We want a writing desk for our wall-hung doll's rooms: a little cabinet whose front drops down to make a level table, with drawers, and pigeonholes behind the front. It sells to collectors and to children over three. I expect 300 a year at about €240, so materials and labour have to stay under €100. Shut, it must fit a recess 200 mm high, 140 mm wide and 60 mm deep, and weigh no more than 200 g because the whole room hangs on the wall. Our printed letters are 25 x 18 mm and 1 mm thick when folded. They must lie flat in the pigeonholes and not vanish down a crack.

It will be played with. It stands loose, so opening the front with one finger mustn't pull it over, and it must stay up with the front open and 20 g on the middle of the table. The front should stay shut when the desk leans 10 degrees forward. If a child holds the case and presses on the edge of the open table, it has to take 1 N. The pulls have to survive a 15 N tug. Drawers should come out 30 mm without dropping. I don't want to see hinges, catches or stays. The rooms are heated, dry in winter and damp in summer, and it has to pass EN 71.

We're a small wooden toy workshop: saws, thicknesser, bandsaw, CNC router, laser cutter, drill press, small lathe, sanding and a spray booth. Outside we can get casting, moulding, sheet metal, plating, springs, standard hardware, and any common timber or board.

---

**What a loose 170 g desk allows**

The recess and the 200 g limit make this a light box that a finger can topple. I aim for 124 x 54 x 175 mm and 170 g, which is 1.67 N. With the centre of mass an estimated 23 mm behind the front of the feet, the shut desk resists 1.67 x 23 = 38 N mm. With the front open that falls to about 33 N mm.

The finger notch that opens the front has its bottom 134.7 mm above the floor, so a pull of 38.4 / 134.7 = 0.29 N tips the desk. That rules out a catch that needs a tug. The front must be held by a small, steady drag.

**Drawers, table and letters in one case**

From the floor up there are three drawers in 20 mm openings, a 63 mm opening for the fall, and one drawer in a 15 mm opening. All are 105 mm wide. Pairs of half-width drawers would slide better, but four more boxes add 24 pieces to each desk, and the cost limit decides against them.

I could spend the spare 25 mm of height on a longer table. The arm from pivot to tip would grow from 54.7 to 79.7 mm, and the load on the stop would grow with it, so I leave the height unused.

The letters set the pigeonholes. Four bays would be 24.2 mm wide, too narrow for a 25 mm letter. Three bays are 32.8 mm wide and 34 mm deep. A shelf divides them into six holes, the upper ones about 22 mm high.

**A fall with no visible hinge**

Butt hinges would show. Cords would show and catch the letters. Pull-out supports would take width from the drawers, and a child would forget them. Instead the fall turns on two hidden 1.5 mm steel pins, 6.5 mm above its lower edge, and the short heel below the pins is the stop. At 90 degrees the heel laps 3.1 mm under a fixed desk shelf, and the fall's inner face lies level with the shelf's top.

The price is leverage. The heel touches the shelf between 3.4 and 6.5 mm from the pivot, so 1 N at the tip puts 8.4 to 16 N on the shelf (54.7 / 6.5 to 54.7 / 3.4). The shelf is 2 mm cherry. Even if only its front 10 mm carried 16 N over the 110 mm span, the stress would be 16 x 110 / 8 / 6.7 = 33 MPa, against about 85 MPa for cherry. Pressed at a corner, one pin may take nearly all of 17 N. It bears on 7.5 mm of the fall: 17 / (1.5 x 7.5) = 1.5 MPa. Its seat in the stile is only 4 mm deep and governs: 17 / (1.5 x 4) = 2.8 MPa, with the pin's levering on top.

The heel is rebated to 3 mm thick to pass under the shelf. A square shoulder on that rebate would swing 3.9 mm from the pivot and hit the shelf's edge 3.4 mm away, so it is rounded to a 2 mm radius. The joint is 0.4 mm wide when shut and at most 0.7 mm on the way down, too narrow for a folded letter. Fully open, it leaves a shallow groove across the table, closed underneath by the heel. A 0.5 mm chamfer on the heel's outer arris gives 0.33 mm of clearance over the board below.

**Drag in place of a catch**

A small coil spring in the fall's right-hand eye pushes the fall against a fibre washer on the left pin. It is 7.8 mm long free and 6 mm fitted, which gives about 6 N. The drag is 6 N x 0.4 x 1.5 mm = 3.6 N mm at the washer, plus a little at the spring: about 4 N mm. The fall opens by a notch in the middle of its top edge, 8 mm deep and 16 mm wide, too narrow for an 18 mm letter. At the notch's bottom, 46.7 mm from the pivot, the drag is 0.09 N.

The fall's weight turns it with at most 4.4 N mm, and with only 4.4 x sin 10° = 0.8 N mm at a 10 degree lean.

**Wood that moves with the seasons**

Cherry swells about 0.25% across the grain for each point of moisture. With upright grain, two points would widen the 104 mm fall by 0.52 mm and use up its 0.5 mm side gap. With the grain running across the desk, the same change adds 0.27 mm above the pivot. An even 0.5 mm gap would leave the top edge 0.42 mm to swing, and it would bind after about three points. A desk fitted in a dry winter can gain about seven by a damp summer (wood holds 6% at 30% humidity and 13% at 70%), so the fall is 0.8 mm lower at the top, which makes it (0.42 + 0.8) / 0.14 = 8.7 points. The case sides have upright grain, so the openings keep their height.

**Light inside, hard outside**

Show pieces are cherry, stained and varnished, with the top, stiles and feet painted black. Dividers are 2 mm spruce, and their pale edges outline the openings. Drawer walls and pigeonholes are 1.5 mm spruce, and the back and drawer bottoms are 1.5 mm plywood. Making all the dividers, drawer boxes and pigeonholes 3 mm thick would add about 45 g and break the mass limit.

**Wide drawers that must not jam**

Each drawer has 0.6 mm of play in width and height. Behind each stile a spruce guide continues its inner face. A drawer pushed at one end, 52 mm off centre, jams when the length still in the case is below 2 x friction x 52. On bare wood at 0.4 that is 42 mm, so it would jam once 7 mm out. Waxed, at about 0.2, it is 21 mm, so beyond 27 mm out it can still jam and has to be pushed by its knob. The drawer sides and bottoms, the guides and the dividers are therefore waxed.

**Making 300 a year**

- Most pieces are plain rectangles sawn from strip against a stop.
- The sides are grooved 1 mm deep on the router. The grooves run right through and the stiles cover their front ends.
- The five dividers are alike, notched at the front corners for the stiles.
- The stile's pin hole is in the middle of its thickness, so one piece serves both hands.
- Drawer fronts are rebated and drilled on the router. The fall is rebated, rounded and notched on the router, then drilled in a jig.
- Pigeonhole pieces interlock by slots that run past the middle, to clear the cutter's radius.
- Knobs are turned from brass C260, fluted with a ball mill and tinned. A €3,000 die spread over 1,200 knobs would add €10 to each desk in the first year.
- The spring is coiled to order. The ISO 2338 pins and the fibre washer are bought.

**Order of assembly**

1. Glue the dividers and desk shelf into the left side, add the guides and the strip under the shelf, then the right side. The back squares the case.
2. Interlock the pigeonholes on the bench and slide them in.
3. Hang the fall between the stiles on the bench, with spring, washer and pins. Glue in the plinth front. Try the fall dry and ease or pack its heel until it lies level: 0.1 mm there is 1 to 2 degrees.
4. Glue on the stiles, then the top, pediment, plinth sides and feet.
5. Glue up the drawers flat on the bench and slide them in.

**Check against the brief**

- Recess: met, 175 x 124 x 54 mm in 200 x 140 x 60 mm. The knobs stand no further out than the top.
- Mass: met, 170 g against 200 g.
- Letters: met in the pigeonholes, with 32.8 mm bays and a joint narrower than a folded letter. A slot up to 4 mm wide is left between each stile and the pigeonholes, but the pocket behind it is only 2.8 mm wide, so a stiff 18 mm letter can't turn into it. Met under the open table too. A gap 5 mm high leads in below the desk shelf, where a letter would be out of sight until it was fished out, so a 2 mm spruce strip across the case closes that space 10 mm behind the front. The heel swings back only to 8.6 mm, and an 18 mm letter still sticks out by 8 mm. The slot over the shut fall, 1.3 mm high in a dry room, can let a letter out when the desk is turned over, but only into plain sight.
- Opening without tipping: to be tested. The estimate is 0.05 to 0.17 N at the notch against 0.29 N.
- 20 g on the table: met. It takes 0.2 N x 26 mm = 5 N mm of the 33. Four empty drawers pulled 25 mm out take another 11.
- Shut at a 10 degree lean: to be tested. The lowest drag I expect is 2.1 N mm against 0.8.
- 1 N on the table's edge: to be tested, because the pin seats are small.
- 15 N on a knob: to be tested on the drawers, where the glued shank sees 15 / 22 mm² = 0.7 MPa. The fall has no knob: with the fall open, a downward tug on one 10 mm from the edge would load the pivot like 15 x 44.7 / 54.7 = 12 N on the table's edge, far more than the pin seats can take. The finger notch leaves no knob to tug down on, and a finger pressing there is the 1 N case above.
- Drawers out 30 mm: met. 18.5 mm stays under the board above, and the front droops about 1 mm.
- Level table: met once the heel is eased or packed.
- No visible hinge, catch or stay: met but for the washer's edge, which can be found in the left gap, and the pin in the right. Whether those may show is a question for the buyer. If not, both have to be blacked like the stiles, to be lost in the gaps.
- Dry winters and damp summers: met for the moving parts. The fall has room for 8.7 points of moisture against about seven, and seven swell a 19.4 mm drawer front by 0.34 mm of its 0.6 mm play.
- EN 71: to be tested. Low-lead brass serves it, and small parts keep the desk from under-threes.
- €100: not costed. Materials, bought parts and workshop time have to be added up before release. Plain sawn strip, shared pieces, four drawers and knobs without a die serve it.

Some weak spots stay open until the buyer has answered on them. The fall may sink by itself once well open. It can't be taken out after gluing. The drawers have no outward stop. Pressing the open table's tip with about 0.6 N topples a desk that nobody holds. If these won't do, the fall needs a stiffer spring and pins that can be drawn out, the drawers need stops, and the case needs ballast at the back. The 30 g left for that raises the 0.6 N only to about 0.9 N.

design.py (build123d, millimetres) builds the pieces and their assembly, and ends with product, the parts list, where each made piece names the folder of its shop programs. Its other words: bodies: what moves as one, the first standing still; joins: how the copies of a body hold; joints: a tree, each at 0 in the pose drawn; holds_by: the pair that keeps a setting, or hand, or load; stops: copies that meet at the end of a range; springs: their two ends; order: each copy with the way it comes from, and how far; show: about six seconds of the product at work; comes_out: pulls right out; carries: the load of its use; yearly: how many are made in a year; spec: the ratings, loads, sizes and flows of such a product.

FILE: design.py
"""Doll's fall-front secretary desk: a glued case with four drawers, and pigeonholes behind the fall."""
from math import cos, radians, sin, sqrt

from build123d import *


# Case. The stiles' faces lie at y = 0.
WIDTH, DEPTH = 116, 50
STILE_W = 5.5
STILE_T = 4
SIDE_T = 3
BACK_T = 1.5
DIVIDER_T = 2
HOUSING = 1  # depth of every groove and rebate
GLUE_GAP = 0.1
SAW_PLAY = 0.6  # room round a sawn piece that goes in between others
TIER_H, FALL_TIER_H, TOP_TIER_H = 20, 63, 15
TIERS = 3
PLINTH_H, PLINTH_T = 13, 1
TOP_T, OVERHANG = 3, 4
PEDIMENT_H, PEDIMENT_END = 11, 3
PEDIMENT_T = 3
SIDE_PLAY, HEAD_PLAY = 0.6, 0.6  # of the drawers in their openings

OPENING_W = WIDTH - 2 * STILE_W
INNER_W = WIDTH - 2 * SIDE_T
INNER_D = DEPTH - BACK_T
BOARD_L = INNER_W + 2 * HOUSING
TIER_Z = [PLINTH_H + DIVIDER_T + i * (TIER_H + DIVIDER_T) for i in range(TIERS)]
FALL_Z = TIER_Z[-1] + TIER_H + DIVIDER_T
TOP_TIER_Z = FALL_Z + FALL_TIER_H + DIVIDER_T
CASE_H = TOP_TIER_Z + TOP_TIER_H
DIVIDER_Z = [z - DIVIDER_T for z in (*TIER_Z, FALL_Z, TOP_TIER_Z)]
GROOVE_W = DIVIDER_T + GLUE_GAP
TOP_GROOVE_W = SIDE_T + GLUE_GAP
TOP_GROOVE_X = (WIDTH - TOP_GROOVE_W) / 2
GUIDE_W = STILE_W - SIDE_T

# Fall
FALL_T = 5
FALL_GAP = 0.5  # all round
HEEL = 7
HEEL_EASE = 0.5  # on the arris that swings nearest to the divider
TIP_EASE = 0.8  # more room over the top edge, for damp summers
NOTCH_R = 8  # for a finger, in the top edge; narrower than a letter
FALL_ANGLE = 90
KNUCKLE = 2.5  # from the pivot down to the heel's rebate
SHELF_GAP = 0.4  # behind the shut fall

FALL_W, FALL_H = OPENING_W - 2 * FALL_GAP, FALL_TIER_H - 2 * FALL_GAP - TIP_EASE
PIVOT_Y, PIVOT_Z = STILE_T / 2, FALL_Z + HEEL
FALL_FOOT, FALL_BACK = FALL_GAP - HEEL, FALL_T - PIVOT_Y  # from the pivot
FALL_TOP = FALL_FOOT + FALL_H
SHELF_Y, SHELF_Z = FALL_T + SHELF_GAP, PIVOT_Z + FALL_BACK - DIVIDER_T  # level with the open fall
GROOVE_Z = sorted([*DIVIDER_Z, SHELF_Z])
LETTER_STOP_Y = 10  # clear of the heel's swing, and too near the front for a letter to vanish

# Pivot. A spring behind the right pin presses the fall on a washer at the left one: about 4 N mm of drag holds it shut.
PIN_D, PIN_L = 1.5, 12  # dowel pin ISO 2338
PIN_SEAT_D, PIN_SEAT_DEPTH = 1.55, 4  # the ISO 2338 pin is glued into the stile
PIN_EYE_D = 1.6  # and runs free in the fall
SPRING_D, SPRING_WIRE, SPRING_COILS = 1.5, 0.3, 14
SPRING_FREE, SPRING_L = 7.8, 6  # 6 N as fitted
WASHER_D, WASHER_BORE, WASHER_T = 4, 1.7, FALL_GAP  # fibre washer M1.6

PIN_TIP_X = OPENING_W / 2 + PIN_SEAT_DEPTH - PIN_L
SPRING_X = PIN_TIP_X - SPRING_L
PIN_EYE_DEPTH = FALL_W / 2 - SPRING_X

# Pigeonholes
THIN_T = 1.5  # pigeonholes and drawer walls
PIGEON_D = 34
PIGEON_SHELF_Z = 30
STOP_H, RAKE = 8, 3  # the land at the top of each end that the shut fall meets, and the rake below it

PIGEON_W = OPENING_W - SAW_PLAY
PIGEON_Z = SHELF_Z + DIVIDER_T
PIGEON_H = FALL_Z + FALL_TIER_H - PIGEON_Z - SAW_PLAY
PIGEON_END_D = INNER_D - FALL_T
PIGEON_END_X = (PIGEON_W - THIN_T) / 2
PARTITION_X = PIGEON_END_X / 3
SLOT_W, SLOT_L = THIN_T + GLUE_GAP, PIGEON_D / 2

# Drawers
FRONT_T = 3
BOTTOM_T = 1.5  # flush with the walls, so that the box is glued up flat on the bench

DRAWER_W = OPENING_W - SIDE_PLAY
DRAWER_H, TOP_DRAWER_H = TIER_H - HEAD_PLAY, TOP_TIER_H - HEAD_PLAY
BOX_W = DRAWER_W - 2 * THIN_T
BOX_Y = FRONT_T - HOUSING
BOX_D = INNER_D - BOX_Y

# Knob
KNOB_D, KNOB_H, DOME_R = 7, 4, 5
STEM_D, STEM_H, RIM_CHAMFER = 4, 1.8, 0.3
SHANK_D, SHANK_L, SHANK_LEAD = 2.5, 2.8, 0.2
GLUE_RING_D, GLUE_RING_W, GLUE_RING_AT = 2.1, 1, 0.7  # a groove in the shank that keys the glue
KNOB_HOLE_D = 2.4
PETALS, FLUTE_R = 10, 0.5  # the rosette's count and section
RING_ANGLE, RING_DEPTH = 15, 0.35
FLUTE_ANGLE, FLUTE_DEPTH = 48, 0.2

RIM_Z = KNOB_H - DOME_R + sqrt(DOME_R**2 - (KNOB_D / 2) ** 2)


def over_dome(angle, depth):
    """Radius and height of the centre of a flute that lies so deep in the knob's dome."""
    reach = DOME_R + FLUTE_R - depth
    return reach * sin(radians(angle)), KNOB_H - DOME_R + reach * cos(radians(angle))


RING = over_dome(RING_ANGLE, RING_DEPTH)
FLUTE = over_dome(RING_ANGLE, FLUTE_DEPTH), over_dome(FLUTE_ANGLE, FLUTE_DEPTH)

FRONT_EDGE = (Align.CENTER, Align.MIN)
CORNER = (Align.MIN, Align.MIN)


def board(width, depth, height):
    """A plain board, with its origin in the middle of its lower front edge."""
    with BuildPart() as piece:
        with BuildSketch():
            Rectangle(width, depth, align=FRONT_EDGE)
        extrude(amount=height)
    return piece.part


def side(inward):
    """Grooves for the boards and a rebate for the back are sunk from the inner face, x = 0."""
    with BuildPart() as piece:
        with BuildSketch(Plane.YZ):
            with Locations((STILE_T, 0)):
                Rectangle(DEPTH - STILE_T, CASE_H + HOUSING, align=CORNER)
        extrude(amount=-inward * SIDE_T)
        with BuildSketch(Plane.YZ):
            with Locations(*[(0, z) for z in GROOVE_Z]):
                Rectangle(DEPTH, GROOVE_W, align=CORNER)
            with Locations((INNER_D, 0)):
                Rectangle(BACK_T, CASE_H + HOUSING, align=CORNER)
        extrude(amount=-inward * HOUSING, mode=Mode.SUBTRACT)
    return piece.part


def make_left_side():
    return side(1)


def make_right_side():
    return side(-1)


def make_divider():
    """Its front corners are notched for the stiles."""
    with BuildPart() as piece:
        with BuildSketch():
            Rectangle(OPENING_W, STILE_T, align=FRONT_EDGE)
            with Locations((0, STILE_T)):
                Rectangle(BOARD_L, INNER_D - STILE_T, align=FRONT_EDGE)
        extrude(amount=DIVIDER_T)
    return piece.part


def make_desk_shelf():
    return board(BOARD_L, INNER_D - SHELF_Y, DIVIDER_T)


def make_letter_stop():  # closes the space below the desk shelf
    return board(INNER_W - SAW_PLAY, DIVIDER_T, SHELF_Z - FALL_Z - SAW_PLAY)


def make_back():
    return board(BOARD_L - SAW_PLAY, BACK_T, CASE_H - SAW_PLAY)


def make_drawer_guide():  # square, and flush with the stile
    return board(GUIDE_W, INNER_D - STILE_T - SAW_PLAY, GUIDE_W)


def make_stile():
    """The left one; turned round, it is the right one."""
    with BuildPart() as piece:
        add(board(STILE_W, STILE_T, CASE_H))
        with Locations(Plane.YZ.offset(STILE_W / 2) * Pos(PIVOT_Y, PIVOT_Z)):
            Hole(PIN_SEAT_D / 2, PIN_SEAT_DEPTH)
    return piece.part


def make_top():
    with BuildPart() as piece:
        with BuildSketch():
            with Locations((0, -OVERHANG)):
                Rectangle(WIDTH + 2 * OVERHANG, DEPTH + OVERHANG, align=FRONT_EDGE)
        extrude(amount=TOP_T)
        with BuildSketch():  # housings for the sides, which end above the stiles
            with Locations((-TOP_GROOVE_X, DEPTH), (TOP_GROOVE_X, DEPTH)):
                SlotCenterToCenter(2 * (DEPTH - STILE_T), TOP_GROOVE_W, rotation=90)
        extrude(amount=HOUSING, mode=Mode.SUBTRACT)
    return piece.part


def make_pediment():
    half = WIDTH / 2
    with BuildPart() as piece:
        with BuildSketch(Plane.XZ):
            Polygon((-half, 0), (half, 0), (half, PEDIMENT_END), (0, PEDIMENT_H), (-half, PEDIMENT_END), align=None)
        extrude(amount=-PEDIMENT_T)
    return piece.part


def make_plinth_front():
    return board(OPENING_W, STILE_T, PLINTH_H)


def make_plinth_side():
    return board(PLINTH_T, DEPTH, PLINTH_H)


def make_foot():
    return board(STILE_W + PLINTH_T, PLINTH_T, PLINTH_H)


def upright(depth):
    """Slotted from the back, y = 0, for the pigeonhole shelf."""
    with BuildPart() as piece:
        with BuildSketch(Plane.YZ):
            Rectangle(depth, PIGEON_H, align=(Align.MAX, Align.MIN))
            with Locations((0, PIGEON_SHELF_Z)):
                SlotCenterToCenter(2 * SLOT_L, SLOT_W, mode=Mode.SUBTRACT)
        extrude(amount=THIN_T / 2, both=True)
    return piece.part


def make_pigeonhole_end():  # its front edge is raked, so that it stops the shut fall only at the top
    front = -PIGEON_END_D
    with BuildPart() as piece:
        add(upright(PIGEON_END_D))
        with BuildSketch(Plane.YZ):
            Polygon((front, 0), (front + RAKE, 0), (front, PIGEON_H - STOP_H), align=None)
        extrude(amount=THIN_T, both=True, mode=Mode.SUBTRACT)
    return piece.part


def make_partition():
    return upright(PIGEON_D)


def make_pigeonhole_shelf():  # slotted for the partitions and notched for the ends
    with BuildPart() as piece:
        with BuildSketch():
            Rectangle(PIGEON_W, PIGEON_D, align=FRONT_EDGE)
            with Locations((-PARTITION_X, 0), (PARTITION_X, 0)):
                SlotCenterToCenter(2 * SLOT_L, SLOT_W, rotation=90, mode=Mode.SUBTRACT)
            with Locations((-PIGEON_W / 2, 0), (PIGEON_W / 2, 0)):
                RectangleRounded(2 * THIN_T, 2 * SLOT_L + SLOT_W, SLOT_W / 2, mode=Mode.SUBTRACT)
        extrude(amount=THIN_T / 2, both=True)
    return piece.part


def make_fall():
    """Its origin is on the pivot axis. The rebated heel stops under the desk shelf; the knuckle keeps their joint closed."""
    with BuildPart() as piece:
        with BuildSketch(Plane.YZ) as section:
            with Locations((-PIVOT_Y, FALL_FOOT)):
                Rectangle(FALL_T, FALL_H, align=CORNER)
            chamfer(section.vertices().sort_by_distance((-PIVOT_Y, FALL_FOOT))[0], HEEL_EASE)
            with Locations((FALL_BACK - DIVIDER_T, DIVIDER_T - KNUCKLE)):
                Rectangle(DIVIDER_T, HEEL, align=(Align.MIN, Align.MAX), mode=Mode.SUBTRACT)
                Circle(DIVIDER_T)
        extrude(amount=FALL_W / 2, both=True)
        with Locations(*[Plane((end * FALL_W / 2, 0, 0), z_dir=(end, 0, 0)) for end in (-1, 1)]):
            Hole(PIN_EYE_D / 2, PIN_EYE_DEPTH)
        with Locations(Plane.XZ * Pos(0, FALL_TOP)):  # the finger notch
            Hole(NOTCH_R)
    return piece.part


def drawer_front(height):
    """Rebated behind, at both ends for the sides and below for the bottom."""
    with BuildPart() as piece:
        add(board(DRAWER_W, BOX_Y, height))
        with BuildSketch(Plane.XZ.offset(-BOX_Y)):
            with Locations((0, BOTTOM_T)):
                Rectangle(BOX_W, height - BOTTOM_T, align=FRONT_EDGE)
        extrude(amount=-HOUSING)
        with Locations(Plane.XZ * Pos(0, height / 2)):
            Hole(KNOB_HOLE_D / 2)
    return piece.part


def make_drawer_front():
    return drawer_front(DRAWER_H)


def make_top_drawer_front():
    return drawer_front(TOP_DRAWER_H)


def make_drawer_side():
    return board(THIN_T, BOX_D, DRAWER_H)


def make_top_drawer_side():
    return board(THIN_T, BOX_D, TOP_DRAWER_H)


def make_drawer_back():
    return board(BOX_W, THIN_T, DRAWER_H)


def make_top_drawer_back():
    return board(BOX_W, THIN_T, TOP_DRAWER_H)


def make_drawer_bottom():
    return board(BOX_W, BOX_D - THIN_T, BOTTOM_T)


def make_knob():
    """A domed rosette on a stem; the shoulder that bears on the wood is z = 0."""
    shank, stem, rim = SHANK_D / 2, STEM_D / 2, KNOB_D / 2
    root, tip = (Vector(r, 0, z) for r, z in FLUTE)
    with BuildPart() as piece:
        with BuildSketch(Plane.XZ):
            with BuildLine():
                Polyline((0, KNOB_H), (0, -SHANK_L), (shank - SHANK_LEAD, -SHANK_L), (shank, SHANK_LEAD - SHANK_L),
                         (shank, 0), (stem, 0), (stem, STEM_H), (rim - RIM_CHAMFER, STEM_H),
                         (rim, STEM_H + RIM_CHAMFER), (rim, RIM_Z))
                RadiusArc((rim, RIM_Z), (0, KNOB_H), -DOME_R)
            make_face()
            with Locations(RING):
                Circle(FLUTE_R, mode=Mode.SUBTRACT)
            with Locations((GLUE_RING_D / 2, -GLUE_RING_AT)):
                Rectangle(shank, GLUE_RING_W, align=(Align.MIN, Align.MAX), mode=Mode.SUBTRACT)
        revolve(axis=Axis.Z)
        across = Plane(root, z_dir=tip - root)
        with BuildSketch(*[Rot(0, 0, n * 360 / PETALS) * across.location for n in range(PETALS)]):
            Circle(FLUTE_R)
        extrude(amount=(tip - root).length, mode=Mode.SUBTRACT)
    return piece.part


def make_pivot_pin():
    with BuildPart() as piece:
        with BuildSketch():
            Circle(PIN_D / 2)
        extrude(amount=PIN_L)
        chamfer(piece.edges().filter_by(GeomType.CIRCLE), PIN_D / 10)
    return piece.part


def ring(outside, bore, height):
    with BuildPart() as piece:
        with BuildSketch():
            Circle(outside / 2)
            Circle(bore / 2, mode=Mode.SUBTRACT)
        extrude(amount=height)
    return piece.part


def make_friction_spring():
    return ring(SPRING_D, SPRING_D - 2 * SPRING_WIRE, SPRING_L)


def make_friction_washer():
    return ring(WASHER_D, WASHER_BORE, WASHER_T)


if __name__ == "__main__":
    HANDS = (-1, 1)
    DRAWER_Z = [*TIER_Z, TOP_TIER_Z]
    KNOB_Z = [*[z + DRAWER_H / 2 for z in TIER_Z], TOP_TIER_Z + TOP_DRAWER_H / 2]
    WALL_X = (DRAWER_W - THIN_T) / 2
    divider, guide, stile, knob = make_divider(), make_drawer_guide(), make_stile(), make_knob()
    assembly = Compound(children=[
        Pos(-INNER_W / 2, 0, 0) * make_left_side(),  # Left side-1
        Pos(INNER_W / 2, 0, 0) * make_right_side(),  # Right side-1
        *[Pos(0, 0, z) * divider for z in DIVIDER_Z],  # Divider
        Pos(0, SHELF_Y, SHELF_Z) * make_desk_shelf(),  # Desk shelf-1
        Pos(0, LETTER_STOP_Y, FALL_Z) * make_letter_stop(),  # Letter stop-1
        Pos(0, INNER_D, SAW_PLAY) * make_back(),  # Back-1
        *[Pos(h * (INNER_W - GUIDE_W) / 2, STILE_T, z) * guide for z in DRAWER_Z for h in HANDS],  # Drawer guide
        Pos(-(WIDTH - STILE_W) / 2, 0, 0) * stile,  # Stile-1
        Pos((WIDTH - STILE_W) / 2, STILE_T, 0) * Rot(0, 0, 180) * stile,  # Stile-2
        Pos(0, 0, CASE_H) * make_top(),  # Top-1
        Pos(0, 0, CASE_H + TOP_T) * make_pediment(),  # Pediment-1
        Pos(0, 0, 0) * make_plinth_front(),  # Plinth front-1
        *[Pos(h * (WIDTH + PLINTH_T) / 2, 0, 0) * make_plinth_side() for h in HANDS],  # Plinth side
        *[Pos(h * (WIDTH - STILE_W + PLINTH_T) / 2, -PLINTH_T, 0) * make_foot() for h in HANDS],  # Foot
        *[Pos(h * PIGEON_END_X, INNER_D, PIGEON_Z) * make_pigeonhole_end() for h in HANDS],  # Pigeonhole end
        *[Pos(h * PARTITION_X, INNER_D, PIGEON_Z) * make_partition() for h in HANDS],  # Partition
        Pos(0, INNER_D - PIGEON_D, PIGEON_Z + PIGEON_SHELF_Z) * make_pigeonhole_shelf(),  # Pigeonhole shelf-1
        Pos(0, PIVOT_Y, PIVOT_Z) * make_fall(),  # Fall-1
        *[Pos(h * PIN_TIP_X, PIVOT_Y, PIVOT_Z) * Rot(0, h * 90, 0) * make_pivot_pin() for h in HANDS],  # Pivot pin
        Pos(SPRING_X, PIVOT_Y, PIVOT_Z) * Rot(0, 90, 0) * make_friction_spring(),  # Friction spring-1
        Pos(-OPENING_W / 2, PIVOT_Y, PIVOT_Z) * Rot(0, 90, 0) * make_friction_washer(),  # Friction washer-1
        *[Pos(0, 0, z) * make_drawer_front() for z in TIER_Z],  # Drawer front
        *[Pos(h * WALL_X, BOX_Y, z) * make_drawer_side() for z in TIER_Z for h in HANDS],  # Drawer side
        *[Pos(0, INNER_D - THIN_T, z) * make_drawer_back() for z in TIER_Z],  # Drawer back
        Pos(0, 0, TOP_TIER_Z) * make_top_drawer_front(),  # Top drawer front-1
        *[Pos(h * WALL_X, BOX_Y, TOP_TIER_Z) * make_top_drawer_side() for h in HANDS],  # Top drawer side
        Pos(0, INNER_D - THIN_T, TOP_TIER_Z) * make_top_drawer_back(),  # Top drawer back-1
        *[Pos(0, BOX_Y, z) * make_drawer_bottom() for z in DRAWER_Z],  # Drawer bottom
        *[Pos(0, 0, z) * Rot(90, 0, 0) * knob for z in KNOB_Z],  # Knob
    ])

# The rosewood is a stain under varnish, and the pale plywood is bare birch
# The drawers' sides and bottoms, the guides and the dividers are waxed where they run
STAINED, BLACKED = ("cherry", "rosewood"), ("cherry", "#2c2725 paint")
PALE, PLY = ("spruce", "spruce"), ("plywood", "spruce")
MADE = {
    "Left side": STAINED, "Right side": STAINED, "Pediment": STAINED, "Plinth front": STAINED, "Plinth side": STAINED,
    "Fall": STAINED, "Desk shelf": STAINED, "Drawer front": STAINED, "Top drawer front": STAINED,
    "Top": BLACKED, "Stile": BLACKED, "Foot": BLACKED,
    "Divider": PALE, "Drawer guide": PALE, "Letter stop": PALE,
    "Pigeonhole end": PALE, "Partition": PALE, "Pigeonhole shelf": PALE,
    "Drawer side": PALE, "Top drawer side": PALE, "Drawer back": PALE, "Top drawer back": PALE,
    "Back": PLY, "Drawer bottom": PLY,
    "Knob": ("brass C260", "tin"), "Friction spring": ("spring steel", "steel"),
}


def copies(name, count):
    return [f"{name}-{n + 1}" for n in range(count)]


def glued(these, those):
    return [[a, b, "glue"] for a in these for b in those]


def put(names, way, travel):
    return {"put": names, "from": way, "travel": travel}


LEFT, RIGHT, FRONT, REAR, ABOVE = [-1, 0, 0], [1, 0, 0], [0, -1, 0], [0, 1, 0], [0, 0, 1]
SIDES, STILES, PINS = ["Left side-1", "Right side-1"], copies("Stile", 2), copies("Pivot pin", 2)
DIVIDERS, GUIDES = copies("Divider", len(DIVIDER_Z)), copies("Drawer guide", 2 * (TIERS + 1))
UPRIGHTS = copies("Pigeonhole end", 2) + copies("Partition", 2)

# Each drawer's front, left side, right side, back, bottom and knob
DRAWERS = {f"drawer {n}": [f"Drawer front-{n}", f"Drawer side-{2 * n - 1}", f"Drawer side-{2 * n}", f"Drawer back-{n}",
                           f"Drawer bottom-{n}", f"Knob-{n}"] for n in range(1, TIERS + 1)}
DRAWERS["top drawer"] = ["Top drawer front-1", *copies("Top drawer side", 2), "Top drawer back-1",
                         f"Drawer bottom-{TIERS + 1}", f"Knob-{TIERS + 1}"]


def drawer_joins(front, left, right, back, bottom, knob):
    return [*glued([left, right, bottom], [front, back]), *glued([left, right], [bottom]),
            [knob, front, "press"]]  # pressed in with epoxy in its glue ring


def drawer_steps(front, left, right, back, bottom, knob):
    return [{"put": [bottom]}, put([left], LEFT, 10), put([right], RIGHT, 10), put([back], REAR, 10),
            put([front], FRONT, 10), put([knob], FRONT, 10)]


def hand_joins(n):
    """The glued pieces of the case's left (1) or right (2) hand."""
    wall, stile, plinth = SIDES[n - 1], f"Stile-{n}", f"Plinth side-{n}"
    guides = GUIDES[n - 1::2]
    return [*glued([wall], [*DIVIDERS, *guides, "Desk shelf-1", "Back-1", "Top-1", stile, plinth]),
            [stile, "Plinth front-1", "glue"], *glued([f"Foot-{n}"], [stile, plinth]),
            *[[guide, floor, "glue"] for guide, floor in zip(guides, [*DIVIDERS[:TIERS], DIVIDERS[-1]])]]


product = {
    "name": "Doll's fall-front secretary desk",
    "yearly": 300,
    "pieces": {
        **{name: {"folder": name.lower().replace(" ", "_"), "material": material, "finish": finish}
           for name, (material, finish) in MADE.items()},
        "Pivot pin": {"bought": f"ISO2338 {PIN_D}x{PIN_L}"},
        "Friction washer": {"bought": f"vulcanised fibre washer {WASHER_BORE} x {WASHER_D} x {WASHER_T}",
                            "material": "vulcanised fibre", "finish": "#4a2a22 plastic"},
    },
    "bodies": {"case": SIDES, "fall": ["Fall-1"], **DRAWERS},

    "joins": [
        *hand_joins(1), *hand_joins(2),
        *glued(["Back-1"], [*DIVIDERS, "Desk shelf-1", "Top-1"]),
        *glued(UPRIGHTS, ["Pigeonhole shelf-1", "Desk shelf-1", "Back-1"]),
        ["Pediment-1", "Top-1", "glue"], ["Plinth front-1", "Divider-1", "glue"],
        *[[pin, stile, "glue"] for pin, stile in zip(PINS, STILES)],
        ["Letter stop-1", DIVIDERS[TIERS], "glue"],
        *[join for drawer in DRAWERS.values() for join in drawer_joins(*drawer)],
    ],
    "joints": [
        {"name": "fall", "type": "hinge", "on": "case", "moves": "fall", "at": [0, PIVOT_Y, PIVOT_Z], "axis": [1, 0, 0],
         "range": [0, FALL_ANGLE], "holds_by": ["Friction washer-1", "Fall-1"]},
        *[{"name": name, "type": "slide", "on": "case", "moves": name, "at": [0, 0, z], "axis": FRONT,
           "range": [0, INNER_D], "comes_out": True} for name, z in zip(DRAWERS, [*TIER_Z, TOP_TIER_Z])],
    ],

    "stops": [  # the fall meets both pigeonhole ends, and a drawer meets the back with its whole rear
        {"joint": "fall", "at": 0, "between": ["Fall-1", "Pigeonhole end-1"]},
        {"joint": "fall", "at": FALL_ANGLE, "between": ["Fall-1", "Desk shelf-1"]},
        *[{"joint": name, "at": 0, "between": [drawer[1], "Back-1"]} for name, drawer in DRAWERS.items()],
    ],
    "springs": [{"copy": "Friction spring-1", "from": ["fall", [SPRING_X, PIVOT_Y, PIVOT_Z]],
                 "to": ["case", [PIN_TIP_X, PIVOT_Y, PIVOT_Z]]}],
    "order": [
        {"put": ["Left side-1"]}, put([*DIVIDERS, "Desk shelf-1"], RIGHT, 10), put([*GUIDES, "Letter stop-1"], FRONT, DEPTH),
        put(["Right side-1"], RIGHT, 10), put(["Back-1"], REAR, 10),
        {"group": "pigeonholes", "steps": [{"put": ["Pigeonhole shelf-1"]}, put(UPRIGHTS, FRONT, DEPTH)]},
        put(["@pigeonholes"], FRONT, DEPTH),
        # The fall is hung between the stiles on the bench, and tried dry in the case before they are glued on.
        {"group": "left stile", "steps": [{"put": STILES[:1]}, put(PINS[:1], RIGHT, 10), put(["Friction washer-1"], RIGHT, 10)]},
        {"group": "right stile", "steps": [{"put": STILES[1:]}, put(PINS[1:], LEFT, 10)]},
        {"group": "front", "steps": [{"put": ["Fall-1"]}, put(["Friction spring-1"], RIGHT, 15),
                                     put(["@left stile"], LEFT, 10), put(["@right stile"], RIGHT, 10)]},
        put(["Plinth front-1"], FRONT, 10), put(["@front"], FRONT, 10), put(["Top-1"], ABOVE, 10), put(["Pediment-1"], ABOVE, 10),
        put(["Plinth side-1"], LEFT, 10), put(["Plinth side-2"], RIGHT, 10), put(copies("Foot", 2), FRONT, 10),
        *[step for name, drawer in DRAWERS.items()
          for step in ({"group": name, "steps": drawer_steps(*drawer)}, put([f"@{name}"], FRONT, DEPTH + 5))],
    ],
    "show": [
        {"move": {"fall": FALL_ANGLE}, "seconds": 1.5},
        {"move": {"top drawer": 25}, "seconds": 0.8},
        {"move": {"drawer 1": 30, "drawer 2": 20, "drawer 3": 10}, "seconds": 1.2},
        {"move": {name: 0 for name in DRAWERS}, "seconds": 1.2},
        {"move": {"fall": 0}, "seconds": 1.3},
    ],
    "carries": [{"on": ["Drawer bottom-1"], "newtons": 0.5}, {"on": ["Desk shelf-1"], "newtons": 0.5},
                {"on": ["Fall-1"], "newtons": 0.2}],  # 20 g of doll's things on the open fall of the free-standing desk
    "spec": {"size": [WIDTH + 2 * OVERHANG, DEPTH + OVERHANG, CASE_H + TOP_T + PEDIMENT_H], "grams": 170,
             "use": "toy, indoor",  # small parts: not for children under three
             "loads": [{"joint": "fall", "newtons": 1},  # a proof load on the open fall's edge, with the case held
                       {"on": "Knob-1", "newtons": 15, "way": FRONT}]},
}
